We need a laboratory workstation in which a collaborative robot arm takes 500 mL measuring flasks from a rack, through an ultrasonic bath, and has them mixed by turning them over. Analysts now do this by hand, and results vary with the person.

1. Volume is 20 a year. Unit cost should stay under €35,000, with no more than €20,000 for all patterns and special tooling. We build laboratory furniture and small automation, and two fitters do the assembly.
2. Ten stoppered flasks wait on the bench: 102 mm across, 243 mm high, 19 mm neck, 58 mm foot.
3. Our standard bath stands on the worktop: 408 x 262 x 252 mm high, 230 V, 360 W.
4. Mixing turns a flask through 180° either way within 1 s, with its stopper held. It also takes flasks 280 mm high with a 75 mm foot. It must not trap a finger against the bench.
5. The hand carries 2.3 kg and repeats a taught position within 0.5 mm.
6. The tool flange follows ISO 9409-1-50-4-M6, so our other tools fit.
7. People work beside it without a fence; ISO/TS 15066 applies. A stop is within reach from either end. If power fails, the arm must not fall and the hand must not drop its flask.
8. The worktop stands at 900 mm, like the adjoining benches, carries 1500 N, and is wiped with acids and solvents. Spills must not reach the electrics.
9. Floor space is 3.4 x 1.0 m. With the arm at rest the height is 2.1 m at most. Total mass is 400 kg at most, with storage below.
10. It runs from one 230 V socket, at 2 kW or less.
11. The arm is our own make, so that we control spares. A failed joint is exchanged on site with hand tools.

# The design

**What the flasks ask of the arm**

A full flask weighs about 0.65 kg, so the 2.3 kg load sizes the arm, not the daily work. The flasks size the reach. Ten of them at 102 mm across, in two rows of five at 114 mm pitch, leave 12 mm between bodies and make a rack 560 mm deep.

First question: where does the arm stand? On the worktop its foot and shoulder take the middle of the bench, just where bath and rack want to be. A gantry clears the bench but needs long rails over wet glassware, and wrists as well. I hang the arm on an upright panel at the back of the worktop, with its first axis level and 524 mm above the top. The bath goes at the panel's foot, the rack to the left and the mixing station to the right.

Second question: how does the hand take a flask? From above, the wrist must stand over the neck. The farthest neck is 669 mm from the shoulder in plan, and upper arm and forearm total 244 + 213 = 457 mm. The joint offsets don't make up the difference. A level hand gripping the neck from the side adds its own 325 mm from last wrist to grip. It also lets a vee in each fingertip lie along the neck and centre it. I estimate 78 mm of spare reach at the farthest place. The price is an order: the rack is emptied from the front, right flask of each pair first.

**Six joints from one pattern of parts**

Stretched out, the load hangs up to 565 mm from the elbow's axis: 2.3 × 9.81 × 0.565 = 12.7 Nm. The arm's own weight adds about 10 Nm, so the elbow needs 22 to 23 Nm. The same sum gives about 40 Nm at the shoulder and 45 Nm at the base.

Repeating within 0.5 mm settles the gear. A planetary head with 0.05° of backlash lets a hand 793 mm from the shoulder wander 0.7 mm. Strain-wave gears have practically none, and they are hollow. With the output on the rigid ring the ratio is 101. At 70% efficiency a 0.68 Nm motor gives 0.68 × 101 × 0.7 = 48 Nm for base and shoulder. A 0.35 Nm motor gives the elbow its rated 24 Nm, and a 0.13 Nm motor the wrists their 8.9 Nm. The gears' crossed-roller bearings carry the links. A 20 bit encoder on each output reads the true angle behind the gear.

All joints share one layout in three barrel sizes, 90, 76 and 64 mm: a T-shaped housing with gear and motor in the barrel, and a neighbouring link on the port. The tooling sum decides how it is made. Three dies with cores would exceed €20,000; sand patterns should not. So the housings are A356 castings with 3.5 mm walls, machined on three ends. The link tubes are turned from 6061 tube. The upper one, 66 mm across with a 5 mm wall, bends 0.25 mrad under 56 Nm, about 0.15 mm at the hand. Caps are sintered nylon, which needs no mould.

Links meet in spigots with radial screws under a rubber band, and a dowel allows one position only. To exchange a joint, the fitter removes caps and bands, unplugs the leads and undoes two screw circles.

For power failure I brake the motor shaft, where 45 Nm has become 0.45 Nm. A spring-driven pin drops between the six teeth of a star wheel. The star sits in a slip clutch set at about the joint's peak torque, so a stop at speed doesn't break teeth. The pin may have to wait up to 60° of motor turn. That is 0.6° at the joint, or about 8 mm at the outstretched hand from the shoulder alone.

**Wires inside, spills outside**

Cables along the links would catch on flasks. Two 48 V leads and a CAN pair run through an 8 mm bore in each of the first five joints, from board to board. Where they twist they hang in a slack helix, held at both ends. The last wrist turns endlessly, so it has a slip ring. Six joints at rated load take 20 A at 48 V, or 960 W. With 96 W at 24 V this suits a 1200 W control box, whose fused outlet also feeds the bath. One plug then serves everything.

The box stands in the middle cabinet, with its sockets above drip loops. Leads pass the worktop through sealed glands.

**A hand that keeps its grip**

A motor with an M6 screw pulls a carriage that swings two parallelogram fingers. The screw pulls with 480 N. Half of it on a lever of about 9.9 mm, against 55 mm links, gives 43 N per finger when shut, before friction. With 40 N per finger, the four pads in 90° vees press with 113 N in all, so 2.3 kg needs a friction coefficient of 0.2. The thread's lead angle is 3.4°, so it locks itself without power.

**Turning a flask over**

The arm could shake the flask itself, but the hand holds only the neck and nothing would hold the stopper. A separate cradle does both, and frees the arm meanwhile. It hangs between two columns of slotted aluminium profile. A geared stepper turns it at 240°/s. Even if the cradle's 3 kg all sat at 194 mm, a ramp of 0.2 s would take 3 × 0.194² × 21 = 2.4 Nm. Seat and full flask hang low and add about 1 Nm, so the drive gives 3.4 of its 4 Nm, and 180° takes about 0.75 + 0.2 = 0.95 s. A self-locking slide presses the stopper with 40 N against the inverted flask's 6.4 N. Its 42 mm stroke covers both flask heights, and the seat's recess is 76 mm. The cradle's farthest corner swings at 194 mm and the axis stands 220 mm above the base plate, which leaves 26 mm; ISO 13854 asks 25 mm for a finger. The yoke is 120 mm wide and leaves 25 mm to the bearing plate on each side; at 140 mm it would leave 15 mm, where a finger could be trapped. At this width the hole for the clamp's lead opens 3 mm into the yoke's hollow for pear-shaped flasks, so its edges must be rounded before the lead goes in.

The cradle runs in the same 6802 bearings as the motor shafts: fourteen of one type per station.

**Bench and panel**

Three 1000 mm cabinets use about 15.5 m² of sheet. At 1.2 mm this weighs some 146 kg; 2 mm would add almost 100 kg and break the mass limit. The top is 20 mm phenolic laminate, which stands acids and solvents. For 1500 N spread over one cabinet's 1000 mm span, the top alone is stressed to 187,500 / 55,900 = 3.4 MPa.

Sheet alone would let the arm nod. Two 40 x 100 x 5 steel posts stand inside the panel. Under 56 Nm they tilt 0.045 mrad at the arm, about 0.04 mm at the hand.

**Order of work**

Joints are built and run in on their own. The cabinets are levelled and bolted together, then come worktop, front edge, stop buttons and panel. The arm goes on from the base outward with its leads plugged in turn; the caps follow. Gripper and inverter come next, then the cabinet backs, rack and bath. The backs unscrew for service.

**Check against the brief**

- Volume and cost: not costed. Before release the unit has to be priced against €35,000, and the patterns, three for housings and one for the elbow bend, against €20,000. Sand castings, sintered caps, sawn profile and the shared bearing serve the aim.
- Flasks and bath: ten places, all within reach by my sums. Clearances are tight: about 9 mm from hand to next flask in order, as little as 3 mm out of order, and 20 mm of spare reach on the path to the bath. To be tested.
- Mixing: 0.95 s by calculation, a thin margin, so to be timed; 243 to 280 mm flasks fit. The gap to the bench is met at 26 mm, and the yoke clears the bearing plates by 25 mm. That is exactly the minimum, so yoke, bearing plates and columns need tolerances that can only widen it.
- 2.3 kg: missed for continuous holding. With the tool level and stretched out, the first wrist needs about 9.5 Nm; it is rated 8.9 and peaks at 11. A full flask asks less than half, but the other tools may need it all, so the first wrist must get a gear and motor rated above 9.5 Nm, in a wider barrel. What this adds in weight has to be worked out for elbow and base, which have only 1 to 2 Nm and 3 Nm to spare. The second wrist holds nearly as much as the first, so its load must be checked against 8.9 Nm too. Grip on wet glass is to be tested.
- 0.5 mm: to be tested.
- Tool flange: 63 mm across, four M6 on a 50 mm circle, a 31.5 mm recess and a 6 mm pin hole, as the standard has them: met.
- Work beside people: to be assessed, with contact forces and pressures measured against ISO/TS 15066. Collisions are sensed by motor current, and the joints have no hard stops, so the controller needs safety-rated axis limits. The stop buttons sit 470 mm from each end: met. Brakes and grip hold without power by design; clutch friction is to be tested.
- Worktop: 900 mm, met. For 1500 N, spread, the top is strong enough by calculation, at 3.4 MPa against the 80 MPa that EN 438 asks of such laminate; the cabinets under it are to be load-tested. Spill sealing is to be tested.
- Size: 3060 mm long, 886 mm deep over door handles and mains gland and about 970 mm with the bend of the mains cord, 1900 mm high, against 3.4 x 1.0 m and 2.1 m: met. The two outer cabinets are free for storage. Mass: about 330 kg estimated, to be weighed.
- Power: 1200 + 360 = 1560 W from one plug, against 2 kW: met. At the 26 A peak it is 1248 + 96 + 360 = 1704 W before supply losses, so supplies of at least 82% efficiency must be specified.
- Own arm, joints exchanged with hand tools: met by layout; the time is to be tested.

The model that follows still has the first wrist of 8.9 Nm. I won't release it for building until that is changed.

design.py (build123d, millimetres) builds the pieces and their assembly, and ends with product, the parts list, where each made piece names the folder of its shop programs. Its other words: bodies: what moves as one, the first standing still; joins: how the copies of a body hold; joints: a tree, each at 0 in the pose drawn; stops: copies that meet at the end of a range; loops: pins that close a linkage; couples: gears, screws, belts and cables; cables: drawn only; order: each copy with the way it comes from, and how far; show: about six seconds of the product at work; beside: lies by the product; carries: the load of its use; yearly: how many are made in a year; spec: the ratings, loads, sizes and flows of such a product; drives: what moves each axis; tools: tool points with their payload. Part 1 of 4:

FILE: design.py
"""Laboratory workstation: bench, panel, wall-mounted six-axis arm with gripper, flask rack, ultrasonic bath and flask inverter."""
import functools
import math
from dataclasses import dataclass, replace

from build123d import *


# ---------------------------------------------------------------- arm
ARM_X, ARM_Z = 28, 1424                 # middle of the foot on the panel, whose face is y = 0
SHOULDER, UPPER_ARM, FOREARM, TOOL = 152, 244, 213, 82
POSE = (-130, -117, -97, -134, 137, -70)
UPPER_CLOCK, FORE_CLOCK = -120, 80      # twist of each link tube; the keys at its two ends fix it
ELBOW_RANGE = (-340, -20)               # 160 degrees to each side of straight; beyond, the wrist meets the shoulder
RATIO = 101                             # strain-wave gears of 100 : 1 with the output on the rigid ring
SEAM_GAP, BAND_WALL, BAND_GRIP, SEAM_WALL, SINK = 1, 2, 0.5, 3, 0.2
KEY_D, KEY_LONG, KEY_OUT = 3, 8, 2.5    # a radial dowel in each spigot slides into a slot under the band
WALL, CROTCH, CORE_ROUND = 3.5, 3, 2.5  # cast housings
CAP_WALL, CAP_TAPER, CAP_EDGE, CAP_FOOT = 2, 13, 3.5, 4
CAP_SCREWS, CAP_INSET, CAP_BOSS = (75, 180, 285), 4.5, 7
BEAD_OUT, BEAD_HIGH, BEAD_ROUND = 0.5, 2.5, 1.2                        # the bead round a cap's rim
CAP_LIP, REBATE, GASKET = 0.9, 1, 1.5   # the cap stands on its lip and squeezes a foam gasket by a third
PLAY, TIGHT, GLUE = 0.04, 0.02, 0.04    # on diameter: a pilot, a reamed hole under an m6 pin, a bonded seat

# The inside of a joint
PLATE, CUP_FLANGE, LEDGE, CUP_BACK, STACK_STOP = 3, 2.5, 8, 7, 1
WINDING, WINDING_IN, WINDING_AIR = 3, 2.5, (1, 1.5)                    # a winding head's height, and its inset from the stack's rim; air ahead of the stator and behind it
FLANGE_WEB, FLANGE_RIM, FLANGE_PILOT = 3, 6, 2
HEAD_ROOM, WAVE_AT, WAVE_WIDTH, HUB = 3.5, 5, 6.5, 8.5
NOSE, NOSE_SEAL, SEAL_FLOOR, SEAL_WIDE = 13, 19, 1, 3                  # a seal in the output flange runs on the shaft's nose, and keeps the grease out of its bore
LEAD_IN, REAR_LEAD_IN = 15, 0.1                                        # degrees of the cones that lead onto the shaft's seats; the rear one's depth leaves the clutch its shoulder
BEARING_IN, BEARING_OUT, BEARING_WIDE, BEARING_LIP = 15, 24, 5, 21    # 6802
BEARING_SEAT = BEARING_OUT - 0.01       # N7
SHAFT_END, SHAFT_GRIP, SHAFT_FLATS, SHAFT_BORE, SHAFT_SHOULDER, SHAFT_FLOAT = 14.5, 0.03, 13.8, 11.3, 17, 0.2
TAIL, TAIL_FLATS, TAIL_GROOVE, TAIL_END = 14, 13.2, (13.4, 1.1), 9     # the shaft's rear end; groove to DIN 471
TUBE_D, TUBE_SEAT, TUBE_BORE, TUBE_END = 10.5, 10, 8, 18.5
STAR_TIP, STAR_ROOT, STAR_TEETH, STAR_TOOTH, STAR_THICK, CUT_PLAY = 14.8, 11.5, 6, 5, 1.5, 0.2
# The slip clutch, in z from the motor cup's back: washer, star, washer, wave spring, motor encoder ring, retaining ring
CLUTCH_Z, CLUTCH_D, CLUTCH_WASHER, SPRING_HIGH, SPRING_BITE, RING_D, MOTOR_RING, CLIP = -0.7, 19, 1.2, 1.8, 0.15, 19, 2, (17, 1)
SPRING_BORE, SPRING_STRIP, SPRING_WAVES = 14.3, 0.15, 3                # each nested turn gives 9.2 N/mm, and bears 1140 MPa when squeezed by 1.5
STAR_Z = CLUTCH_Z + CLUTCH_WASHER
SPRING_Z = STAR_Z + STAR_THICK + CLUTCH_WASHER
CLIP_Z = SPRING_Z + SPRING_HIGH + MOTOR_RING
SOLENOID_AT, READER_AT, LEAD_AT = 0, 120, 240                          # degrees from the port
PIN_R, PIN_LIFT, SOLENOID_CASE, PLUNGER = 14.5, 0.5, (8, 10, 15), 5    # the pin drops by PIN_LIFT + STAR_THICK
FOOT_R, FOOT_SPREAD, FOOT_THICK, READER_R, READER_WIDE, READER_FOOT = 18.7, 24, 2.5, 15, 6, 2
POSTS, POST_HIGH, POST_STUD, BRIDGE, BRIDGE_HUB, BRIDGE_ARM = (60, 180, 300), 10, 4, 3, 9.8, 6
BOARD_POSTS = {"Board post": (POST_HIGH, POST_STUD, 7), "Upper board post": (8, 6, 5)}   # under the bridge and on it: height, stud, depth of the thread
GUIDE_OUT, GUIDE_WIDE, GUIDE_FLANGE, OUTPUT_RING = 15, 4, (16.5, 0.8), 4.5   # F6700
GUIDE_TOP = POST_HIGH + BRIDGE + GUIDE_FLANGE[1]
SLEEVE = (4, 3, 12, 8)                  # round the motor's wires: outside, bore, length, height over the cup
# Sockets on a drive board: angle, width, depth, whether it faces the middle
SOCKETS = {"Port": (10, 13, 7.5, False), "Shaft": (90, 13, 7.5, True), "Motor": (240, 9.5, 7.5, False), "Brake": (-34, 4, 5, False), "Encoder": (150, 8, 5, False)}
# The bus has a slim plug on each lead, so that they pass the cable tubes one by one: place across the socket and across a link, angle in the bundle, the lead's diameter and colour
BUS_LEADS = {"Plus contact": (4.1, 2.45, 300, 2.4, "red"), "Minus contact": (0.2, 0, 180, 2.4, "black"), "CAN socket": (-4.4, -2.2, 60, 1.8, "white")}
SOCKET_HIGH, CONTACT, CONTACT_LEGS, LATCH, CAN_SOCKET = 3, (3.4, 7.5), (1.8, (3.2, 6.2)), 0.6, (5, 5)   # the legs: their holes, and how far behind the mouth
BOARD_Z, BOARD_THICK, BOARD_HOLE, BOARD_FLAT, SHAFT_MOUTH = POST_HIGH + BRIDGE + BOARD_POSTS["Upper board post"][0], 1.6, 14, 3, 12
# The bus twists between a cable tie on the board and a rubber plug in the tube's far mouth. A full turn takes up 0.4 to 0.7 mm of the bundle, whose helix has about twice that to give
TIE_R, TIE_HALF, TIE_BAND, TIE_HEAD, TIE_HOLE = 10.2, 6.3, (1.8, 0.8), (3.2, 2.6), 2.2
LEAD_BEND, BUNDLE_R, SLACK_R, SLACK_TURNS = 7.5, 1.45, 1.2, 2
TUBE_BUSH = (7, 8, 12, 0.5)             # in the tube's near mouth: bore, length, flange and its thickness
PLUG_LONG, PLUG_COLLAR, PLUG_SQUEEZE, PLUG_R = 8, 1.5, 0.4, 2
SLIP_HEAD, SLIP_HOLE, SLIP_PINS = 16, 9, (1, 13)                       # the slip ring of axis 6 stands on four solder pins: their holes and circle


@dataclass(frozen=True)
class Size:
    """One size of joint. Its origin is where barrel and port cross; +z points to the cap, +x along the port."""
    name: str
    d: float            # barrel
    front: float        # z of the barrel's output end
    port: float         # x of the port's end
    rim: float          # z of the slanted rim on the axis
    slant: float        # degrees of the rim
    top: float          # z of the cap's top
    band: float         # width of a seam
    seam: tuple         # radial screws: thread, count
    gear: tuple         # outside, length, ring bolt circle, output ring, output bolt circle, flexspline
    gear_screws: tuple  # thread, count, length in the ring
    motor: tuple        # stator outside, length of its stack, rotor outside, rotor bore
    board: tuple        # outside, circle of its posts
    drive: tuple        # rated and peak Nm, each the lesser of what the gear bears and the motor gives at 70% efficiency; degrees a second
    spring: tuple       # turns, free height and newtons of the clutch's spring; dry bronze on steel then slips at the joint's peak torque

    band_seat = property(lambda s: s.d - 2 * BAND_WALL)
    spigot = property(lambda s: s.band_seat - 2 * SEAM_WALL)
    mouth = property(lambda s: s.front - SEAM_GAP)          # where the next link begins
    gear_back = property(lambda s: s.front + s.gear[1])
    ledge = property(lambda s: s.gear_back + PLATE + CUP_FLANGE)
    cup_d = property(lambda s: s.motor[0] + 6)
    stator = property(lambda s: s.gear_back + HUB + WINDING_AIR[0])
    stack = property(lambda s: s.stator + WINDING)
    stack_end = property(lambda s: s.stack + s.motor[1])
    wall = property(lambda s: s.stack_end + WINDING + WINDING_AIR[1])
    back = property(lambda s: s.wall + CUP_BACK)
    lead_r = property(lambda s: max(s.motor[0] / 2 - 3, STAR_TIP + SLEEVE[0] / 2 + 1.2))
    board_z = property(lambda s: s.back + BOARD_Z)


LARGE = Size("Large", 90, -62, 57, 38, 12, 55, 8, (3, 12), (80, 32.5, 74, 66, 54, 43), (3, 8, 40), (60, 31, 36, 26), (58, 47), (48, 56, 180), (8, 3.3, 110))
MEDIUM = Size("Medium", 76, -45.5, 48, 27, 20, 52, 8, (3, 8), (70, 23.5, 64, 57, 48, 43), (3, 8, 30), (50, 19, 30, 22), (46, 37), (24, 28, 180), (4, 3.3, 55))
SMALL = Size("Small", 64, -40, 44, 28.5, 12, 45, 7, (2.5, 6), (56, 18, 50, 43, 34, 26), (2.5, 6, 25), (38, 13, 24, 18), (46, 37), (8.9, 11, 360), (2, 3.1, 24))
FORE_ROOT = replace(SMALL, seam=(2.5, 9))   # the seam between elbow bend and forearm

FOOT_D, FOOT_CIRCLE, FOOT_EDGE, FOOT_CONE, FOOT_SEAT, FOOT_WELL, FOOT_BORE, FOOT_GLAND = 128, 110, 16, 58, 15, 12, 86, 9
WELL_LIP = 20                           # a well is run out at this height, where it would leave a feather edge on the cone
FOOT_RIB = (72, 40, 8)                  # bore, z and height of the rib that takes the earth screw
UPPER_TUBE, FORE_TUBE, TUBE_THICK, COLLAR = 66, 54, 5, 3
ELBOW = 46.5                            # from the bend's corner to each of its ends
TOOL_CIRCLE, TOOL_RECESS, TOOL_PIN, TOOL_FACE = 50, 31.5, 6, 14        # ISO 9409-1-50-4-M6
TOOL_BOARD, TOOL_SCREWS, TOOL_LEDGE, TOOL_PLUG = 46, 39, 17, 25

# ---------------------------------------------------------------- gripper: x along the tool, y across the opening
HAND_HALF, HAND_ROOM, HAND_NECK, HAND_HEAD = 16, 10.6, 27, 34
BRACKET_PILOT, BRACKET_PLATE, BRACKET_HIGH, CHEEK, BOSS, BOSS_X, BOSS_D = 3, 6, 62, 4, 4, 40, 30
LOCK_R, LOCK_HOLES, LOCK_WASHER = 10, 8, (18, 6.4, 1.6)                # two pull dowels a side set the tilt, in steps of 45 degrees
LOCK_LONG, LOCK_THREAD, LOCK_PLAY = 16, 2.5, (0.03, 0.07)             # play in the body and in the bracket, for the pitch of both
OUTER_PIVOT, PIVOT_STEP = (112, 20), (17, -12)
LINK, LINK_WIDE, LINK_THICK, CORE_THICK, LINK_PLAY, PIN = 55, 8, 5, 10, 0.2, 4
SHUT, OPEN, SWING = -3, 71, 6           # degrees of the links: fingers shut, open by 110 mm, and as they stand
CRANK, CRANK_TURN, PUSH_LINK, PUSH_Y = 13, -124, 17, 8.5
BULKHEAD_X, BULKHEAD, BULKHEAD_WIDE, GUIDE_Y, GRIP_MOTOR, GRIP_MOTOR_LONG = 69, 6, 48.8, 16, 20, 52
BAY, LINKAGE_ROOM, HAND_LEAD_X, NOTCH = 11.5, 21, 60.5, 6              # half widths inside the body, and the notch for the motor's lead
CARRIAGE = (-12, -5, 4, 20, 10)         # x of back, fork root and front, half width, half height
TIP_START, TIP_END, TIP_HIGH, VEE_X, VEE_HALF, VEE_DEEP, PAD, PAD_AT = 26, 95, 16, 76, 11, 11, 1.5, 9.5
FINGER_FACE = PIVOT_STEP[1] - 5.1
COVER, COVER_WALL = (6, 47), 1.5        # from and to along the outer links

# ---------------------------------------------------------------- bench and panel
TOP_Z, TOP_THICK, TOP_LONG, TOP_FRONT, TOP_BACK, EDGE_HIGH = 900, 20, 3060, -720, 120, 70
CABINET, CABINETS, CARCASS_FRONT, CARCASS_BACK, CARCASS_Z = 1000, (-1000, 0, 1000), -700, 116, 150
SHEET, SIDE_LIP, DECK_LIP, PLINTH_BACK, PLINTH_GAP, LEG_AT = 1.2, 25, 70, 50, 15, (430, 310)
DOOR_FACE, DOOR_DEEP, DOOR_TOP, DOOR_GAP, HINGE_SET, HINGE_D, HINGE_LONG, HINGE_Z, DOOR_SWING = -719, 17, 827, 2, 3.2, 6, 48, (210, 767), 110
HANDLE_LONG, HANDLE_HIGH, HANDLE_THICK, HANDLE_OUT, HANDLE_BEND, HANDLE_EDGE, HANDLE_Z = 204, 25, 4, 28, 15, 64, 755
PANEL_X, PANEL_WIDE, PANEL_HIGH, PANEL_DEEP, SKIN = 25, 1010, 1000, 118, 1.5
POST, POST_X, POST_LONG, SOLE = (40, 100, 5), 110, 970, (520, 108, 10)
RAIL, BEARER, BEARER_GAUGE = (70, 30, 2), (60, 6), 35                   # channels over the legs, angles under the panel's frame
STOP_X, STOP_Z, STOP_HOLE, STOP_LEAD = 1060, 853, 22.5, (420, 8)        # a stop button near each end of the front edge; x and hole of their leads' way in
STOP_HATCH = 40                                                         # in the top rail behind each button, for its nut, the nut's spanner and the terminals
EARTH_AT, STRAP_AT, STRAP_Z = (320, 10), (300, 60), 330                 # earth studs: the mains', and those of the middle back's strap
CATCH, CATCH_X = (40, 12), 40                                           # on the top rail, just above the handle
ARM_PLATE, LEAD_Z, LEAD_D, LEAD_HOLE, DUCT_Y = (260, 160, 15), 1520, 7, 16, 60   # plate and duct
BOX, BOX_PLUG_Z = (475, 270, 425), 230  # control box

# ---------------------------------------------------------------- stations
RACK_AT, RACK, RACK_PITCH, RACK_HOLE, RACK_LEAD_IN = (-364, -420), (214, 560, 8), 114, 65, 3.5
RACK_PINS, RACK_PIN_IN = [(0, side * 1.5 * RACK_PITCH) for side in (-1, 1)], 16
FLASK_D, FLASK_HIGH, NECK, STOPPER_D, STOPPER_TOP = 102, 236, 19, 25, 243
BATH_AT, BATH, TANK_RIM, TANK_DEEP, FASCIA_HIGH, KEYPAD = (174, -134), (408, 262, 252), 8, 150, 219, (280, 144, 21)
TILT_AT, TILT, TILT_RANGE = (356, -523, 1125), 28, 180
COLUMN, COLUMN_HIGH, COLUMN_GAP, SLOT_X, STAND = (80, 40), 387, 194, 20, (178, 274, 5)
COLUMN_Y = (COLUMN_GAP + COLUMN[1]) / 2
PILLOW, PILLOW_TOP, PILLOW_SCREWS, PILLOW_PINS = (80, 87, 12), 17, -45, (-25, -62)   # screws and pins
DRIVE_BOX, DRIVE_DEEP, DRIVE_WALL, DRIVE_PLATE, DRIVE_SCREWS = 100, 56, 3, 5, 41
COUPLING_D, COUPLING_HUB, COUPLING_DISC, TONGUE, COUPLING_ROOM = 30, 11, 10.8, (6, 5), 34   # Oldham coupling inside the rear column
TILT_MOTOR, TILT_SHAFT, SHAFT_KEY, KEY_SEAT = (57, 106), 12, (4, 8), 2.5   # NEMA 23; keys to DIN 6885
SEAT_Z, SEAT, SPINE_X, SPINE, SPINE_TOP, YOKE, YOKE_SLOT = -122, (102, 100, 32), 53, (10, 50), 183, (-28, 60, 10), 34
WEIGHT, WEIGHT_Y, HEAD_REACH, SEAT_RECESS, SEAT_PAD = (50, 25, 25), -26, -18, 76, (72, 2)
SEAT_POCKET, YOKE_RELIEF = (72, 74, 21), (32, 14)                       # the seat is hollow, and the yoke clears a pear-shaped flask
CLAMP_STROKE, CLAMP_TAIL, CLAMP_THICK, CLAMP_FOOT = 42, -70, 4, (24, 6)   # it takes stoppered flasks from 243 to 280 high
CLAMP_CASE, SLIDER = (20, 30, 125), (12, 24, 24)                        # the slide on the spine
# The slide's lead goes through yoke and idle stub on the tilt axis, and twists over the 230 mm that it hangs in the idle column
CLAMP_LEAD, STUB_BORE, YOKE_WAY, COLUMN_WAY, DROP_Y, DROP_GLAND, ANCHOR_Y = 3, 7, (12, -35), 8, -125, (12, 30), 107   # the yoke's hole and its y; the gland's thread and its length

# ================================================================ features
ADD, CUT, KEEP = Mode.ADD, Mode.SUBTRACT, Mode.INTERSECT
PITCH = {2: 0.4, 2.5: 0.45, 3: 0.5, 4: 0.7, 5: 0.8, 6: 1, 8: 1.25, 10: 1.5}
CLEAR = {2: 2.4, 2.5: 2.9, 3: 3.4, 4: 4.5, 5: 5.5, 6: 6.6, 8: 9, 10: 11}
SUNK_HEAD = {2.5: 5.6, 3: 6.72, 4: 8.96, 5: 11.2, 6: 13.44, 8: 17.92}  # ISO 10642
UP, DOWN, RIGHT, LEFT, BACK, FRONT = (0, 0, 1), (0, 0, -1), (1, 0, 0), (-1, 0, 0), (0, 1, 0), (0, -1, 0)


def sin(a):
    return math.sin(math.radians(a))


def cos(a):
    return math.cos(math.radians(a))


def tan(a):
    return math.tan(math.radians(a))


def polar(r, a, z=0):
    return r * cos(a), r * sin(a), z


def circle_of(count, start=0):
    return [start + 360 * k / count for k in range(count)]


def frame(origin, z, x=None):
    return Location(Plane(origin, x_dir=x, z_dir=z))


def outline(corners):
    """A face through corners (x, y). A third number breaks the corner: a chamfer if positive, a radius if negative."""
    runs = []
    for a, b, c in zip(corners[-1:] + corners[:-1], corners, corners[1:] + corners[:1]):
        p, size = Vector(*b[:2]), b[2] if len(b) > 2 else 0
        u, v = (Vector(*a[:2]) - p).normalized(), (Vector(*c[:2]) - p).normalized()
        half = u.get_angle(v) / 2
        back = size if size >= 0 else -size / tan(half)
        crown = [p + (u + v).normalized() * -size * (1 / sin(half) - 1)] if size < 0 else []
        runs.append([p + u * back, *crown, p + v * back] if size else [p])
    edges = []
    for run, following in zip(runs, runs[1:] + runs[:1]):
        if len(run) > 1:
            edges.append(Edge.make_three_point_arc(*run) if len(run) == 3 else Edge.make_line(*run))
        if (following[0] - run[-1]).length > 1e-6:
            edges.append(Edge.make_line(run[-1], following[0]))
    return Face(Wire(edges))


def both_sides(half):
    """The corners of an outline that is symmetric about x, from those of its upper half."""
    return half + [(c[0], -c[1], *c[2:]) for c in reversed(half) if c[1]]


def oblong(x0, x1, y0, y1, corner=0):
    return [(x0, y0, corner), (x1, y0, corner), (x1, y1, corner), (x0, y1, corner)]


def turn(section, mode=ADD, on=Location()):
    """Revolves the half section (r, z) about the z axis of on."""
    revolve(on * (Plane.XZ * outline(section)), Axis.Z.located(on), mode=mode)


def slab(corners, z0, z1, mode=ADD, on=Plane.XY):
    extrude(on.offset(z0) * outline(corners), z1 - z0, dir=on.z_dir, mode=mode)


def block(x0, x1, y0, y1, z0, z1, mode=ADD):
    slab(oblong(x0, x1, y0, y1), z0, z1, mode)


def rod(d, z0, z1, mode=ADD, at=(0, 0), on=Plane.XY):
    extrude(on.offset(z0) * Pos(*at[:2]) * Face(Wire.make_circle(d / 2)), z1 - z0, dir=on.z_dir, mode=mode)


def ring_section(outside, bore, z0, z1, edge=0):
    return oblong(bore / 2, outside / 2, z0, z1, edge)


@dataclass(frozen=True)
class Bore:
    """A drilled hole of full diameter d to depth; tapped M tap to tap_depth, countersunk to sink, or reamed."""
    at: tuple
    along: tuple
    d: float
    depth: float
    tap: float = 0
    tap_depth: float = 0
    sink: float = 0
    ream: bool = False
    fine: float = 0     # the pitch, if it isn't the coarse one


def tapped(at, along, m, depth, through=False, fine=0):
    """depth is the thread's; tap and drill run on past a through hole."""
    pitch = fine or PITCH[m]
    depth += 2 * pitch * through
    return Bore(at, along, round(20 * (m - pitch) + 0.01) / 20, round(depth + 1.6 * pitch, 1), m, depth, fine=fine)


def clear(at, along, m, depth, sunk=None):
    """A through hole for an M m screw; sunk: how far a countersunk head lies below the face."""
    return Bore(at, along, CLEAR[m], depth + 0.5, sink=0 if sunk is None else SUNK_HEAD[m] + 2 * sunk)


def reamed(at, along, d, depth):
    return Bore(at, along, d, depth + 1, ream=True)


def drill(bores):
    cutters = []
    for b in bores:
        r = b.d / 2
        mouth = [(b.sink / 2 + 1, -1), (r, b.sink / 2 - r)] if b.sink else [(b.tap / 2, 0), (b.tap / 2, b.tap_depth), (r, b.tap_depth)] if b.tap else [(r, 0)]
        section = outline([(0, mouth[0][1]), *mouth, (r, b.depth), (0, b.depth + 0.6 * r)])
        cutters.append(frame(b.at, b.along) * Solid.revolve(Plane.XZ * section, 360, Axis.Z))
    add(cutters, mode=CUT)


def turned(section, bores=()):
    with BuildPart() as p:
        turn(section)
        if bores:
            drill(bores)
    return p.part


def plate(corners, thick, bores=(), holes=()):
    """A flat piece from z = 0; holes (x, y, d) are cut with its outline."""
    with BuildPart() as p:
        slab(corners, 0, thick)
        for x, y, d in holes:
            rod(d, 0, thick, CUT, (x, y))
        if bores:
            drill(bores)
    return p.part


# ================================================================ arm: shells
def seam_bores(s, end, female):
    """The radial screw circle of a seam. end: a frame on the female rim, its z pointing out of the mouth."""
    (m, count), r, bores = s.seam, (s.band_seat if female else s.spigot) / 2, []
    for a in circle_of(count):
        at = (end * Pos(polar(r, a, -s.band / 2))).position
        along = (end * Pos(0, 0, -s.band / 2)).position - at
        at, along = tuple(at), tuple(along.normalized())
        bores.append(clear(at, along, m, SEAM_WALL + 0.5, SINK) if female else tapped(at, along, m, FLANGE_RIM, through=True))
    return bores


def key_place(s, end):
    """The seam's dowel lies half a pitch from a screw; its z points inward."""
    return end * Rot(0, 0, 180 / s.seam[1]) * frame((s.spigot / 2 + KEY_OUT, 0, -s.band / 2), LEFT)


def spigot_bores(s, end):
    key = key_place(s, end)
    mouth = (key * Pos(0, 0, KEY_OUT)).position
    return seam_bores(s, end, False) + [reamed(tuple(mouth), tuple((mouth - key.position).normalized()), KEY_D - TIGHT, FLANGE_RIM)]


def key_slot(s):
    """Outline and depth of the dowel's slot, seen from the mouth."""
    half, a = (KEY_D + PLAY) / 2, 180 / s.seam[1]
    return [(x * cos(a) - y * sin(a), x * sin(a) + y * cos(a)) for x, y, _ in oblong(s.spigot / 2 - 1.5, s.band_seat / 2 + 1.5, -half, half)], (s.band + KEY_D) / 2 + 0.5


def cut_key_slot(s, end):
    corners, deep = key_slot(s)
    slab(corners, -deep, 1, CUT, Plane(end))


def cut_seam(s, end):
    """Bore, shoulder, band seat and key slot of a female seam."""
    r = s.spigot / 2
    turn([(0, -s.band), (r, -s.band), (r, -0.3), (r + 0.3, 0), (r + 0.3, 1), (0, 1)], CUT, end)
    turn(ring_section(s.d + 4, s.band_seat, -s.band, 1), CUT, end)
    cut_key_slot(s, end)


def port_end(s):
    return frame((s.port, 0, 0), RIGHT, DOWN)


def rim_plane(s):
    return Plane((0, 0, s.rim), x_dir=(cos(s.slant), 0, sin(s.slant)), z_dir=(-sin(s.slant), 0, cos(s.slant)))


def cap_screw_places(s):
    places = [polar(s.d / 2 - CAP_INSET, a) for a in CAP_SCREWS]
    return [(x, y, s.rim + x * tan(s.slant)) for x, y, _ in places]


@functools.cache
def housing_skin(s, stock=0):
    """Barrel and port, blended in the crotch, with stock on the three ends."""
    with BuildPart() as p:
        add(Rot(0, 0, 180) * Solid.make_cylinder(s.d / 2, s.top + 20 - s.front, Plane.XY.offset(s.front - stock)))
        rod(s.d - 1.5, 0, s.port + stock, on=Plane.YZ)
        fillet(p.edges().filter_by(GeomType.BSPLINE), CROTCH)
        split(bisect_by=rim_plane(s).offset(stock), keep=Keep.BOTTOM)
    return p.part


@functools.cache
def housing_room(s, past=1):
    """The cored hollow"""
    gear, neck, room, shelf = s.gear[0] / 2 - 1.5, s.cup_d / 2 - 1, s.d / 2 - WALL, s.ledge + LEDGE
    with BuildPart() as port:
        rod(s.spigot - 4, s.spigot / 4, s.port + past, on=Plane.YZ)
        turn([(0, s.front), (s.d / 2 + 0.5, s.front), (s.d / 2 + 0.5, shelf, -3), (0, shelf)], CUT)
        fillet(port.edges().filter_by(GeomType.BSPLINE), CORE_ROUND)
    with BuildPart() as p:
        turn([(0, s.front - past), (gear, s.front - past), (gear, s.ledge - 1.5, -1.5), (neck, s.ledge - 1.5), (neck, shelf),
              (room, shelf, -3), (room, s.top + past), (0, s.top + past)])
        for x, y, z in cap_screw_places(s):
            r = CAP_BOSS / 2
            turn([(0, z - 15), (r, z - 15, -3), (r, z + 5), (0, z + 5)], CUT, Pos(x, y))
        add(port.part)
    return p.part


def housing_bores(s):
    """Gear screws, cap screws, seam screws."""
    m, count, _ = s.gear_screws
    return ([tapped(polar(s.gear[2] / 2, a, s.ledge), UP, m, LEDGE, through=True) for a in circle_of(count, 180 / count)],
            [tapped((x, y, z + 0.5), DOWN, 2.5, 8) for x, y, z in cap_screw_places(s)],
            seam_bores(s, port_end(s), True))


def make_housing(s):
    gear, neck = s.gear[0] / 2, s.cup_d / 2 + 0.5
    with BuildPart() as p:
        add(housing_skin(s))
        add(housing_room(s), mode=CUT)
        turn([(0, s.front), (gear + 0.4, s.front), (gear, s.front + 0.4), (gear, s.ledge), (neck, s.ledge), (neck, s.ledge + LEDGE + 1), (0, s.ledge + LEDGE + 1)], CUT)
        cut_seam(s, port_end(s))
        drill(sum(housing_bores(s), []))
    return p.part


def cap_section(s, wall):
    """A cone with a rounded top; it stands a little toward the port, so that its slanted rim meets the barrel's."""
    def r(z):
        return s.d / 2 - (z - s.rim) * tan(CAP_TAPER) - wall
    low = s.rim - 12 - wall
    return [(0, low), (r(low), low), (r(s.top - wall), s.top - wall, wall - CAP_EDGE), (0, s.top - wall)]


def rim_oval(s, inset):
    """What the slanted rim cuts from a cylinder that lies inset inside the barrel."""
    r = s.d / 2 - inset
    return Face(Wire([Edge.make_ellipse(r / cos(s.slant), r)]))


def make_cap(s):
    axis, rim = Pos(s.d / 2 * tan(s.slant) * tan(CAP_TAPER), 0), rim_plane(s)
    with BuildPart() as bead:
        extrude(rim * rim_oval(s, -BEAD_OUT), BEAD_HIGH, dir=UP)
        fillet(bead.faces().filter_by(GeomType.PLANE).sort_by(Axis.Z)[-1].edges(), BEAD_ROUND)
    with BuildPart() as room:
        turn(cap_section(s, CAP_WALL), on=axis)
        split(bisect_by=rim.offset(BEAD_HIGH), keep=Keep.TOP)
        extrude(rim * rim_oval(s, WALL), BEAD_HIGH + 1, dir=UP)
        for a in CAP_SCREWS:
            slab(both_sides([(s.d / 2 - CAP_INSET - 3.8, 3.8, -3.8), (s.d, 3.8)]), 0, s.top, CUT, Plane.XY.rotated((0, 0, a)))
    with BuildPart() as p:
        turn(cap_section(s, 0), on=axis)
        split(bisect_by=rim, keep=Keep.TOP)
        add(bead.part)
        add(room.part, mode=CUT)
        extrude(rim * rim_oval(s, CAP_LIP), REBATE, dir=rim.z_dir, mode=CUT)
        for place in cap_screw_places(s):
            rod(CLEAR[2.5], 0, s.top, CUT, place)
            rod(5.2, place[2] + CAP_FOOT, s.top + 1, CUT, place)
    return p.part


def gasket_sizes(s):
    """The insets of its two edges, and its eyes round the screws."""
    return CAP_LIP + 0.1, WALL, [(x / cos(s.slant), y) for x, y, _ in cap_screw_places(s)]


def make_gasket(s):
    """Drawn free."""
    outside, inside, eyes = gasket_sizes(s)
    with BuildPart() as p:
        extrude(rim_oval(s, outside), GASKET)
        extrude(rim_oval(s, inside), GASKET, mode=CUT)
        for at in eyes:
            rod(CAP_BOSS - 0.5, 0, GASKET, at=at)
            rod(CLEAR[2.5] + 0.3, 0, GASKET, CUT, at)
    return p.part


def make_band(s):
    """Its bore is smaller than its seat, so that it seals the screws."""
    return turned(ring_section(s.d, s.band_seat - 2 * BAND_GRIP, -s.band, 0))


def slide_ring_sizes(s):
    return s.d - 1, s.spigot + 0.6, 0.8


def make_slide_ring(s):
    outside, bore, thick = slide_ring_sizes(s)
    return turned(ring_section(outside, bore, 0, thick))


BASE_HIGH = SHOULDER + LARGE.mouth
BASE_ANGLES = circle_of(4, 45)
BASE_SCREWS = [polar(FOOT_CIRCLE / 2, a) for a in BASE_ANGLES]
BASE_PINS = [polar(FOOT_CIRCLE / 2, a) for a in (0, 180)]
BASE_EARTH = (-(FOOT_BORE + FOOT_RIB[0]) / 4, 0, FOOT_RIB[1])


def base_section():
    s, r, (rib, z, high) = LARGE, LARGE.d / 2 - 0.5, FOOT_RIB
    seam = BASE_HIGH - s.band
    return [(FOOT_BORE / 2, 0, 0.5), (FOOT_D / 2, 0, 0.5), (FOOT_D / 2, FOOT_EDGE, -20), (r, FOOT_CONE, -40), (r, seam), (s.band_seat / 2, seam), (s.band_seat / 2, BASE_HIGH),
            (s.spigot / 2, BASE_HIGH, 0.3), (s.spigot / 2, seam), (38, seam), (38, z + high), (rib / 2, z + high), (rib / 2, z), (FOOT_BORE / 2, z)]


def base_bores():
    """Screws, pins and the earth screw, then the lead's gland and the seam."""
    return ([clear(at, UP, 6, FOOT_SEAT) for at in BASE_SCREWS] + [Bore(at, UP, 5.1, 8, ream=True) for at in BASE_PINS] + [tapped(BASE_EARTH, UP, 3, 6)],
            [tapped((0, FOOT_D / 2, FOOT_GLAND), FRONT, 12, (FOOT_D - FOOT_BORE) / 2 + 0.5, through=True, fine=1.5)] + seam_bores(LARGE, Pos(0, 0, BASE_HIGH), True))


def make_base():
    with BuildPart() as p:
        turn(base_section())
        for a in BASE_ANGLES:
            rod(FOOT_WELL, FOOT_SEAT, FOOT_CONE, CUT, polar(FOOT_CIRCLE / 2, a))
            slab(oblong(FOOT_CIRCLE / 2, FOOT_D, -FOOT_WELL / 2, FOOT_WELL / 2), WELL_LIP, FOOT_CONE, CUT, Plane.XY.rotated((0, 0, a)))
        cut_key_slot(LARGE, Pos(0, 0, BASE_HIGH))
        drill(sum(base_bores(), []))
    return p.part


UPPER_LONG = UPPER_ARM - LARGE.port - MEDIUM.port
FORE_LONG = FOREARM - ELBOW - SMALL.port


def tube_section(d, long, first, second):
    """A link tube from z = 0 to long, flaring to a collar and a spigot at each end."""
    def end(s):
        spigot, collar, waist, bore = (s.spigot - PLAY) / 2, s.d / 2 - 0.75, d / 2, d / 2 - TUBE_THICK
        mouth, flare = max(bore, spigot - FLANGE_RIM), collar - waist
        inside = [(bore, COLLAR + flare), (mouth, 1)] if mouth > bore else []
        return [*inside, (mouth, 0.2 - s.band, 0.5), (spigot, 0.2 - s.band, 0.4), (spigot, 0), (collar, 0), (collar, COLLAR), (waist, COLLAR + flare, -2 * flare)]
    return end(first) + [(c[0], long - c[1], *c[2:]) for c in reversed(end(second))]


UPPER = (UPPER_TUBE, UPPER_LONG, LARGE, MEDIUM)
FORE = (FORE_TUBE, FORE_LONG, FORE_ROOT, SMALL)
TUBE_ENDS = {UPPER: (Rot(0, 0, UPPER_CLOCK), frame((0, 0, UPPER_LONG), DOWN, RIGHT)), FORE: (Rot(0, 0, FORE_CLOCK), frame((0, 0, FORE_LONG), DOWN, LEFT))}


def tube_bores(tube):
    return [b for s, end in zip(tube[2:], TUBE_ENDS[tube]) for b in spigot_bores(s, end)]


def make_link_tube(tube):
    return turned(tube_section(*tube), tube_bores(tube))


ELBOW_ENDS = ((MEDIUM, Pos(0, 0, ELBOW)), (FORE_ROOT, frame((ELBOW, 0, 0), RIGHT, DOWN)))
ELBOW_BEND = ELBOW - MEDIUM.band


@functools.cache
def elbow_body(diameters, past):
    """A quarter bend lofted through these diameters, from the elbow's output to the forearm, with straight ends."""
    last = len(diameters) - 1
    with BuildPart() as p:
        planes = [Plane((ELBOW_BEND * (1 - cos(a)), 0, ELBOW_BEND * (1 - sin(a))), x_dir=(cos(a), 0, sin(a)), z_dir=(sin(a), 0, -cos(a))) for a in (90 * k / last for k in range(last + 1))]
        loft([plane * Face(Wire.make_circle(d / 2)) for plane, d in zip(planes, diameters)])
        for sign, plane, d in ((-1, planes[0], diameters[0]), (1, planes[-1], diameters[-1])):
            extrude(plane * Face(Wire.make_circle(d / 2)), MEDIUM.band + past, dir=plane.z_dir * sign)
    return p.part


ELBOW_OUTSIDE = (75, 74, 72, 70, 67.5, 65, 63)
ELBOW_INSIDE = (62, 64, 64, 62, 59, 55, 50)


def elbow_bores():
    return [b for s, end in ELBOW_ENDS for b in seam_bores(s, end, True)]


def make_elbow():
    with BuildPart() as p:
        add(elbow_body(ELBOW_OUTSIDE, 0))
        add(elbow_body(ELBOW_INSIDE, 1), mode=CUT)
        for s, end in ELBOW_ENDS:
            cut_seam(s, end)
        drill(elbow_bores())
    return p.part


TOOL_LONG = TOOL + SMALL.mouth
TOOL_HOLES = [polar(TOOL_CIRCLE / 2, a) for a in circle_of(4, 45)]
TOOL_BOARD_SCREWS = [polar(TOOL_SCREWS / 2, a, TOOL_LEDGE) for a in circle_of(4, 45)]


def tool_flange_section():
    s, r = SMALL, 63 / 2
    seam = TOOL_LONG - s.band
    return [(0, 6), (TOOL_RECESS / 2, 6), (TOOL_RECESS / 2, 0, 0.5), (r, 0, 1), (r, seam), (s.band_seat / 2, seam), (s.band_seat / 2, TOOL_LONG),
            (s.spigot / 2, TOOL_LONG, 0.3), (s.spigot / 2, seam), (25, seam), (25, TOOL_LEDGE), (16.5, TOOL_LEDGE), (16.5, TOOL_FACE), (0, TOOL_FACE)]


def tool_flange_bores():
    return ([tapped(at, UP, 6, 8) for at in TOOL_HOLES] + [Bore((-TOOL_CIRCLE / 2, 0, 0), UP, TOOL_PIN, 7, ream=True)]
            + [tapped(at, DOWN, 2.5, 5.5) for at in TOOL_BOARD_SCREWS] + [tapped((0, 63 / 2, TOOL_PLUG), FRONT, 8, 7, through=True, fine=1)]
            + seam_bores(SMALL, Pos(0, 0, TOOL_LONG), True))


def make_tool_flange():
    with BuildPart() as p:
        turn(tool_flange_section())
        cut_key_slot(SMALL, Pos(0, 0, TOOL_LONG))
        drill(tool_flange_bores())
    return p.part


# ================================================================ arm: inside a joint
def gear_bolts(s, z=0, output=False):
    count = s.gear_screws[1]
    return [polar(s.gear[4 if output else 2] / 2, a, z) for a in circle_of(count, 180 / count)]


def raceway(s, play):
    """The crossed rollers' vee between the gear's two rings."""
    r, z = s.gear[3] / 2 + play, s.front + HEAD_ROOM + 5
    return [(r, z - 1.2), (r + 1.2, z), (r, z + 1.2)]


def make_gear_ring(s):
    """Outer bearing ring with the hat-shaped flexspline."""
    outside, inside, spline, z0, z1 = (s.gear[0] - PLAY) / 2, s.gear[3] / 2 + 0.05, s.gear[5] / 2, s.front + HEAD_ROOM, s.gear_back
    section = [(inside, z0), (outside, z0, 0.4), (outside, z1, 0.4), (spline - 0.5, z1), (spline - 0.5, z0), (spline, z0), (spline, z1 - 0.8), (inside, z1 - 0.8), *raceway(s, 0.05)[::-1]]
    return turned(section, [clear(at, UP, s.gear_screws[0], s.gear[1]) for at in gear_bolts(s, z0)])


def gear_output_bores(s):
    return [tapped(at, UP, s.gear_screws[0], 7) for at in gear_bolts(s, s.front, True)]


def make_gear_output(s):
    """Inner bearing ring with the circular spline."""
    r, bore, z1 = s.gear[3] / 2, s.gear[5] / 2 + 0.1, s.gear_back - 3
    return turned([(bore, s.front, 0.3), (r, s.front, 0.3), *raceway(s, 0), (r, z1), (bore, z1)], gear_output_bores(s))


def flats(across, z0, z1, mode):
    """The two driving flats of a motor shaft, or of a bore that sits on it."""
    for side in (-1, 1):
        block(side * across / 2, side * 8, -3.5, 3.5, z0, z1, mode)


def make_wave_generator(s):
    """Its flats stop on the ends of the shaft's."""
    z = s.front + WAVE_AT
    with BuildPart() as p:
        turn(ring_section(s.gear[5] - 1.1, SHAFT_END, z, z + WAVE_WIDTH, 0.3))
        flats(SHAFT_FLATS + PLAY, z + 0.3, z + WAVE_WIDTH, ADD)
    return p.part


def output_flange_section(s):
    r, pilot, bore, face = (s.spigot - PLAY) / 2, s.gear[5] / 2 + 0.1 - PLAY / 2, TUBE_SEAT / 2 + 0.01, s.mouth - s.band
    seal, floor, hub = NOSE_SEAL / 2, s.front + SEAL_FLOOR, s.front + SEAL_FLOOR + SEAL_WIDE
    return [(bore, s.front - FLANGE_WEB, 0.3), (r - FLANGE_RIM, s.front - FLANGE_WEB), (r - FLANGE_RIM, face, 0.3), (r, face, 0.4), (r, s.front, 0.3),
            (pilot, s.front), (pilot, s.front + FLANGE_PILOT, 0.3), (seal + 2, s.front + FLANGE_PILOT), (seal + 2, hub, 0.3), (seal, hub, 0.3), (seal, floor), (bore, floor)]


def output_end(s):
    return Pos(0, 0, s.mouth)


def output_flange_bores(s):
    return [clear(at, DOWN, s.gear_screws[0], FLANGE_WEB) for at in gear_bolts(s, s.front, True)] + spigot_bores(s, output_end(s))


def make_output_flange(s):
    return turned(output_flange_section(s), output_flange_bores(s))


def cable_tube_section(s):
    """Bonded into the output flange; its rear end slides into the encoder's ball bearing."""
    r, seat, bore = TUBE_D / 2, TUBE_SEAT / 2 - 0.015, TUBE_BORE / 2
    z0, z1, z2, z3 = s.front - FLANGE_WEB, s.front + SEAL_FLOOR, s.back + GUIDE_TOP - GUIDE_WIDE, s.back + TUBE_END
    return [(bore, z0, 0.3), (seat, z0, 0.3), (seat, z1), (r, z1), (r, z2), (seat, z2), (seat, z3, 0.3), (bore, z3, 0.3)]


def make_cable_tube(s):
    return turned(cable_tube_section(s))


def front_plate_section(s):
    z, r, spigot = s.gear_back, (s.gear[0] - PLAY) / 2, (s.motor[0] - PLAY) / 2
    return [(BEARING_LIP / 2, z, 0.3), (r, z, 0.3), (r, z + PLATE, 0.3), (spigot, z + PLATE), (spigot, z + PLATE + 2, 0.3), (14.5, z + PLATE + 2), (14.5, z + HUB, 0.3),
            (BEARING_SEAT / 2, z + HUB, 0.3), (BEARING_SEAT / 2, z + HUB - BEARING_WIDE), (BEARING_LIP / 2, z + HUB - BEARING_WIDE)]


def front_plate_bores(s):
    return [clear(at, UP, s.gear_screws[0], PLATE) for at in gear_bolts(s, s.gear_back)]


def make_front_plate(s):
    return turned(front_plate_section(s), front_plate_bores(s))


def motor_cup_section(s):
    z, r, bore, stop = s.gear_back + PLATE, (s.gear[0] - PLAY) / 2, s.motor[0] / 2, s.stack_end
    return [(bore, z, 0.4), (r, z, 0.3), (r, s.ledge, 0.3), (s.cup_d / 2, s.ledge), (s.cup_d / 2, s.back, 0.4), (BEARING_LIP / 2, s.back, 0.3),
            (BEARING_LIP / 2, s.wall + BEARING_WIDE), (BEARING_SEAT / 2, s.wall + BEARING_WIDE), (BEARING_SEAT / 2, s.wall, 0.3), (bore - STACK_STOP, s.wall), (bore - STACK_STOP, stop), (bore, stop)]


def foot_screws(r, angle=0, z=0):
    return [polar(r, angle + side * FOOT_SPREAD, z) for side in (-1, 1)]


def board_posts(board, z=0):
    return [polar(board[1] / 2, a, z) for a in POSTS]


def motor_cup_bores(s):
    """Gear screws, board posts, solenoid, and the motor lead's sleeve."""
    return ([clear(at, UP, s.gear_screws[0], CUP_FLANGE) for at in gear_bolts(s, s.gear_back + PLATE)]
            + [tapped(at, DOWN, 2.5, POST_STUD + 0.7) for at in board_posts(s.board, s.back)]
            + [tapped(at, DOWN, 2, 4.5) for at in foot_screws(FOOT_R, SOLENOID_AT, s.back)]
            + [Bore(polar(s.lead_r, LEAD_AT, s.back), DOWN, SLEEVE[0], s.back - s.stack_end)])


def make_motor_cup(s):
    return turned(motor_cup_section(s), motor_cup_bores(s))


def make_stator(s):
    """Laminations between two winding heads."""
    outside, _, rotor, _ = s.motor
    r, head, bore, end = (outside - GLUE) / 2, outside / 2 - WINDING_IN, rotor / 2 + 0.4, s.stack_end + WINDING
    return turned([(bore + 1, s.stator, -1), (head, s.stator, -1), (head, s.stack), (r, s.stack), (r, s.stack_end), (head, s.stack_end), (head, end, -1),
                   (bore + 1, end, -1), (bore + 1, s.stack_end), (bore, s.stack_end), (bore, s.stack), (bore + 1, s.stack)])


def make_rotor(s):
    return turned(ring_section(s.motor[2], s.motor[3] + GLUE, s.stack - 1, s.stack_end, 0.3))


def motor_shaft_seats(s):
    """Diameter, from and to of the ground seats: nose seal, wave generator, seal and front bearing, rear bearing, clutch and encoder ring."""
    z0, end, journal, clutch = s.front + WAVE_AT, SHAFT_END + SHAFT_GRIP, BEARING_IN + 0.008, s.back + CLUTCH_Z
    return [(NOSE, s.front + SEAL_FLOOR + 0.5, z0), (end, z0, z0 + WAVE_WIDTH), (journal, z0 + WAVE_WIDTH, s.gear_back + HUB), (journal, s.wall - SHAFT_FLOAT, clutch), (TAIL, clutch, s.back + TAIL_END)]


def motor_shaft_flats(s):
    return [(across, z0, z1) for across, (_, z0, z1) in zip((SHAFT_FLATS, TAIL_FLATS), motor_shaft_seats(s)[1::3])]


def motor_shaft_section(s, stock=0):
    """A cone leads each seal's lip and each bearing onto its seat."""
    (nose, tip, _), (end, z0, z1), (journal, _, front), (_, rear, _), (tail, clutch, z2) = motor_shaft_seats(s)
    nose, end, journal, tail = (d / 2 + stock for d in (nose, end, journal, tail))
    shoulder, bore, seat, stop, slope = SHAFT_SHOULDER / 2, SHAFT_BORE / 2, s.motor[3] / 2, s.stack_end, tan(LEAD_IN)
    small, rear_in = NOSE / 2 - 0.25, REAR_LEAD_IN + stock
    return [(bore, tip, 0.2), (small, tip), (nose, tip + (nose - small) / slope), (nose, z0), (end, z0, 0.3), (end, z1 + stock / slope), (journal, z1 + (journal - end + stock) / slope),
            (journal, front), (shoulder, front), (shoulder, s.stack - 1), (seat, s.stack - 1, 0.3), (seat, stop), (seat + 1, stop), (seat + 1, stop + 1), (shoulder, stop + 1), (shoulder, rear),
            (journal, rear), (journal, clutch - rear_in / slope), (journal - rear_in, clutch), (tail, clutch), (tail, z2, 0.3), (bore, z2, 0.3)]


def clip_groove(s):
    """Diameter, from and to."""
    top = s.back + CLIP_Z + CLIP[1]
    return TAIL_GROOVE[0], top - TAIL_GROOVE[1], top


def make_motor_shaft(s):
    d, z0, z1 = clip_groove(s)
    with BuildPart() as p:
        turn(motor_shaft_section(s))
        turn(ring_section(TAIL + 1, d, z0, z1), CUT)
        for sizes in motor_shaft_flats(s):
            flats(*sizes, CUT)
    return p.part


def star_outline():
    root, tip = (math.sqrt(r * r - STAR_TOOTH ** 2 / 4) for r in (STAR_ROOT, STAR_TIP))
    tooth = [(root, -STAR_TOOTH / 2, -0.8), (tip, -STAR_TOOTH / 2, -0.6), (tip, STAR_TOOTH / 2, -0.6), (root, STAR_TOOTH / 2, -0.8)]
    return [(x * cos(a) - y * sin(a), x * sin(a) + y * cos(a), r) for a in circle_of(STAR_TEETH, 30) for x, y, r in tooth]

def make_brake_star():
    """Free on the shaft between the clutch's washers: it slips when the pin catches it at speed, or when the arm is pushed by force."""
    return plate(star_outline(), STAR_THICK, holes=[(0, 0, TAIL + CUT_PLAY)])


def make_keyed_ring(outside, thick, play):
    """It slides on the shaft's rear end and turns with its flats."""
    with BuildPart() as p:
        turn(ring_section(outside, TAIL + play, 0, thick))
        flats(TAIL_FLATS + play, 0, thick, ADD)
    return p.part


def make_clutch_spring(s):
    """A nested wave spring, drawn into both seats."""
    thick = s.spring[0] * SPRING_STRIP
    rise = SPRING_HIGH + 2 * SPRING_BITE - thick
    rims = [Edge.make_spline([polar(d / 2, a, rise * (1 + cos(SPRING_WAVES * a)) / 2 - SPRING_BITE) for a in circle_of(36)], periodic=True) for d in (SPRING_BORE, CLUTCH_D)]
    with BuildPart() as p:
        extrude(Face.make_surface_from_curves(*rims), thick, dir=UP)
    return p.part


def make_shaft_seal(shaft, seat):
    """The lip is drawn free, inside the shaft's diameter; z = 0 faces the grease."""
    r = shaft / 2
    return turned([(r + 0.6, 0), (seat / 2, 0), (seat / 2, SEAL_WIDE), (r + 0.6, SEAL_WIDE), (r - 0.2, 1)])


PIN_Z = STAR_Z + STAR_THICK + PIN_LIFT


def make_solenoid():
    """A closed steel frame on a foot that lies outside the star's sweep."""
    (deep, wide, high), z = SOLENOID_CASE, PIN_Z + 0.5
    with BuildPart() as p:
        slab(both_sides([(15.6, 3), (13.4, 10), (18.8, 10.4), (21.6, 4)]), 0, FOOT_THICK)
        rod(2 * STAR_TIP + 1, 0, FOOT_THICK, CUT)
        rod(4, 0, FOOT_THICK, CUT, (PIN_R, 0))      # the pin drops past the foot
        for at in foot_screws(FOOT_R):
            rod(CLEAR[2], 0, FOOT_THICK, CUT, at)
        block(17, 21.5, -4, 4, FOOT_THICK, 8)
        block(PIN_R - deep / 2, PIN_R + deep / 2, -wide / 2, wide / 2, z, z + high)
        rod(3.05, z, z + 2, CUT, (PIN_R, 0))
        rod(PLUNGER + 0.05, z + 2, z + high - 2, CUT, (PIN_R, 0))
    return p.part


def make_brake_pin():
    """Drawn pulled in; without current the unit's spring drops it 2 mm, between the star's teeth."""
    step, top = PIN_Z + 2.5 + PIN_LIFT + STAR_THICK, PIN_Z + SOLENOID_CASE[2] - 1.5
    with BuildPart() as p:
        turn([(0, PIN_Z), (1.5, PIN_Z, 0.3), (1.5, step), (PLUNGER / 2, step), (PLUNGER / 2, top), (0, top)], on=Pos(PIN_R, 0))
    return p.part


def encoder_bridge(board):
    """The sizes for plate: three arms to the posts, the seat of the cable tube's bearing, and a forked lobe for the read head."""
    tip, half, slot = board[1] / 2 + BRIDGE_ARM / 2, BRIDGE_ARM / 2, READER_WIDE / 2 + CUT_PLAY
    hollow = [(BRIDGE_HUB, -7, -3), (BRIDGE_HUB, 7, -3)]
    fork = both_sides([(BRIDGE_HUB, slot, -0.5), (READER_R + 2.5, slot, -0.5), (READER_R + 2.5, 9, -2)])
    corners = []
    for a in POSTS:
        side = fork[3:] + fork[:3] if a + 60 == READER_AT else hollow
        for angle, points in ((a, [(tip, -half, 0.1 - half), (tip, half, 0.1 - half)]), (a + 60, side)):
            corners += [(x * cos(angle) - y * sin(angle), x * sin(angle) + y * cos(angle), r) for x, y, r in points]
    bores = ([reamed((0, 0, BRIDGE), DOWN, GUIDE_OUT - 0.01, BRIDGE)] + [clear(at, DOWN, 2.5, BRIDGE) for at in board_posts(board, BRIDGE)]
             + [tapped(at, DOWN, 2, BRIDGE, through=True) for at in foot_screws(READER_R, READER_AT, BRIDGE)])
    return corners, BRIDGE, bores


def make_guide_ring():
    """The flanged outer ring; z = 0 is the flange's top."""
    (flange, thick), r = GUIDE_FLANGE, GUIDE_OUT / 2
    return turned([(6.25, -GUIDE_WIDE), (r, -GUIDE_WIDE, 0.2), (r, -thick), (flange / 2, -thick), (flange / 2, 0), (6.25, 0)])


def output_ring_bores():
    return [tapped((RING_D / 2, 0, OUTPUT_RING - 2), LEFT, 2, (RING_D - TUBE_SEAT) / 2 + 0.2)]


def make_output_ring():
    """Its hub bears on the bearing's inner ring; a set screw holds it, so that the joint comes apart."""
    bore, r = TUBE_SEAT / 2, RING_D / 2
    return turned([(bore, 0, 0.3), (bore + 1, 0), (bore + 1, 0.5), (r, 0.5), (r, OUTPUT_RING), (bore, OUTPUT_RING)], output_ring_bores())


def make_encoder_reader():
    """It hangs in the bridge's fork, beside both rings; z = 0 lies on the bridge."""
    with BuildPart() as p:
        block(READER_R - 3.5, READER_R + 1.5, -8.5, 8.5, 0, READER_FOOT)
        block(RING_D / 2 + 0.5, READER_R + 1.5, -READER_WIDE / 2, READER_WIDE / 2, SPRING_Z + 1 - POST_HIGH - BRIDGE, GUIDE_FLANGE[1] + OUTPUT_RING)
        for at in foot_screws(READER_R):
            rod(CLEAR[2], 0, READER_FOOT, CUT, at)
    return p.part


def make_ring(outside, bore, wide):
    return turned(ring_section(outside, bore, 0, wide))


def leg_holes(places):
    """The plated holes for the bullet contacts of these bus sockets."""
    hole, legs = CONTACT_LEGS
    return [(*tuple((place * Pos(-behind, y)).position)[:2], hole) for place in places for piece, (y, *_) in BUS_LEADS.items() if piece.endswith("contact") for behind in legs]


TIE_AT = Rot(0, 0, SOCKETS["Shaft"][0]) * Pos(TIE_R, 0)
SLIP_PLACES = [polar(SLIP_PINS[1] / 2, a)[:2] for a in circle_of(4, 45)]


def board_outline_holes(board, last):
    """The last joint's board carries the slip ring, in place of the shaft's sockets and their cable tie."""
    holes = [(x, y, 2.7) for x, y, _ in board_posts(board)] + leg_holes([socket_place(board, "Port")])
    if last:
        return holes + [(0, 0, SLIP_HOLE)] + [(x, y, SLIP_PINS[0]) for x, y in SLIP_PLACES]
    return holes + [(0, 0, BOARD_HOLE)] + leg_holes([socket_place(board, "Shaft")]) + [(*tuple((TIE_AT * Pos(0, side * TIE_HALF)).position)[:2], TIE_HOLE) for side in (-1, 1)]


def make_drive_board(board, last=False):
    """Round, with a flat for the wires that go to the port."""
    with BuildPart() as p:
        rod(board[0], 0, BOARD_THICK)
        slab(oblong(board[0] / 2 - BOARD_FLAT, board[0], -20, 20), 0, BOARD_THICK, CUT, Plane.XY.rotated((0, 0, SOCKETS["Port"][0])))
        for x, y, d in board_outline_holes(board, last):
            rod(d, 0, BOARD_THICK, CUT, (x, y))
    return p.part


def socket_mouth(board, name):
    """Radius of the face that the wires enter."""
    if SOCKETS[name][3]:
        return SHAFT_MOUTH
    return board[0] / 2 - (BOARD_FLAT + 0.8 if name == "Port" else 1.5)


def socket_place(board, name):
    return Rot(0, 0, SOCKETS[name][0]) * Pos(socket_mouth(board, name), 0, BOARD_THICK) * Rot(0, 0, 180 * SOCKETS[name][3])


def make_socket(wide, deep):
    """A side-entry header with its keyed, latching plug; the wires enter at x = 0."""
    with BuildPart() as p:
        block(-deep, -1.5, -wide / 2, wide / 2, 0, SOCKET_HIGH)
        block(-1.5, 0, 0.5 - wide / 2, wide / 2 - 0.5, 0.3, SOCKET_HIGH - 0.3)
        block(-1.5, -0.5, -wide / 6, wide / 6, SOCKET_HIGH - 0.3, SOCKET_HIGH)
    return p.part


def make_contact():
    """A side-entry bullet contact on two legs, with its sleeved plug, whose latch hooks over the housing; plus and minus are of opposite gender."""
    (wide, deep), (hole, legs) = CONTACT, CONTACT_LEGS
    with BuildPart() as p:
        block(-deep, -2, -wide / 2, wide / 2, 0, wide)
        rod(SOCKET_HIGH, -2, 0, at=(0, SOCKET_HIGH / 2 + 0.1), on=Plane.YZ)
        slab([(-0.2, wide - 0.8), (-0.2, wide + LATCH), (-4, wide + LATCH), (-4.8, wide), (-1.2, wide), (-1.2, wide - 0.8)], -0.8, 0.8, on=Plane.XZ)
        for behind in legs:
            rod(hole - 0.2, -BOARD_THICK, 0, at=(-behind, 0))
    return p.part


def make_cable_tie():
    """Drawn tight through the board's two holes and over the bus leads, close behind their plugs; z = 0 is the board's underside."""
    (wide, thick), (head, high), top = TIE_BAND, TIE_HEAD, BOARD_THICK + SOCKET_HIGH - 0.2
    inside, outside = TIE_HALF - thick / 2, TIE_HALF + thick / 2
    with BuildPart() as p:
        slab([(-outside, -thick, -thick), (outside, -thick, -thick), (outside, top + thick, -1 - thick), (-outside, top + thick, -1 - thick)], -wide / 2, wide / 2, on=Plane.YZ)
        slab([(-inside, 0), (inside, 0), (inside, top, -1), (-inside, top, -1)], -wide / 2, wide / 2, CUT, Plane.YZ)
        block(-head / 2, head / 2, inside, inside + head, BOARD_THICK, BOARD_THICK + high)
    return p.part


def make_tube_bush():
    """It keeps the leads off the tube's turning mouth, on which z = 0 bears."""
    bore, long, flange, thick = TUBE_BUSH
    r = TUBE_BORE / 2 + 0.01
    return turned([(bore / 2, thick - long), (r, thick - long, 0.2), (r, 0), (flange / 2, 0), (flange / 2, thick), (bore / 2, thick, -thick + 0.05)])


def make_lead_plug(bore, leads):
    """Slit, laid round its leads (x, y, d), and pushed into a bore up to its collar, which squeezes it onto them; drawn free."""
    r = (bore + PLUG_SQUEEZE) / 2
    with BuildPart() as p:
        turn([(0, -PLUG_COLLAR), (r + 1, -PLUG_COLLAR), (r + 1, 0), (r, 0), (r, PLUG_LONG, 0.4), (0, PLUG_LONG)])
        for x, y, d in leads:
            rod(d, -PLUG_COLLAR, PLUG_LONG, CUT, (x, y))
    return p.part


PLUG_LEADS = [(*polar(PLUG_R, clock)[:2], d) for _, _, clock, d, _ in BUS_LEADS.values()]


def make_post(high, stud, deep):
    """Hexagon spacer M2.5, male and female."""
    with BuildPart() as p:
        slab([polar(2.6, a)[:2] for a in circle_of(6, 30)], 0, high)
        rod(2.5, -stud, 0)
        rod(2.5, high - deep, high, CUT)
    return p.part


TOOL_SOCKETS = (Rot(0, 0, 270) * Pos(8, 0, BOARD_THICK) * Rot(0, 0, 180), Rot(0, 0, 90) * Pos(14, 0, BOARD_THICK))


def make_tool_board():
    with BuildPart() as p:
        rod(TOOL_BOARD, 0, BOARD_THICK)
        for at in TOOL_BOARD_SCREWS:
            rod(2.7, 0, BOARD_THICK, CUT, at)
        for x, y, d in leg_holes(TOOL_SOCKETS):
            rod(d, 0, BOARD_THICK, CUT, (x, y))
    return p.part


def make_slip_ring_case():
    return turned([(0, -22), (4.02, -22, 0.3), (4.02, 0), (2.05, 0), (2.05, -18), (0, -18)])


def make_slip_ring_core():
    """Its four ways end in pins, which are soldered into the board: it has no leads on this side."""
    top, r = BOARD_Z - TUBE_END + BOARD_THICK, SLIP_HEAD / 2
    with BuildPart() as p:
        turn([(0, -18), (2, -18), (2, top), (r, top), (r, top + SOCKET_HIGH, 0.5), (0, top + SOCKET_HIGH)])
        for at in SLIP_PLACES:
            rod(SLIP_PINS[0] - 0.2, top - BOARD_THICK, top, at=at)
    return p.part


def make_round_connector(m, deep, out):
    """A panel socket M m that screws in by deep, with its mated plug standing out by out."""
    return turned([(0, -deep), (m / 2, -deep, 0.4), (m / 2, 0), (m / 2 + 1, 0), (m / 2 + 1, 2.5, 0.4), (m / 2 - 0.5, 2.5), (m / 2 - 1, out), (0, out)])


# ================================================================ standard parts
def hexagon(across):
    return [polar(across / 2 / cos(30), a)[:2] for a in circle_of(6)]
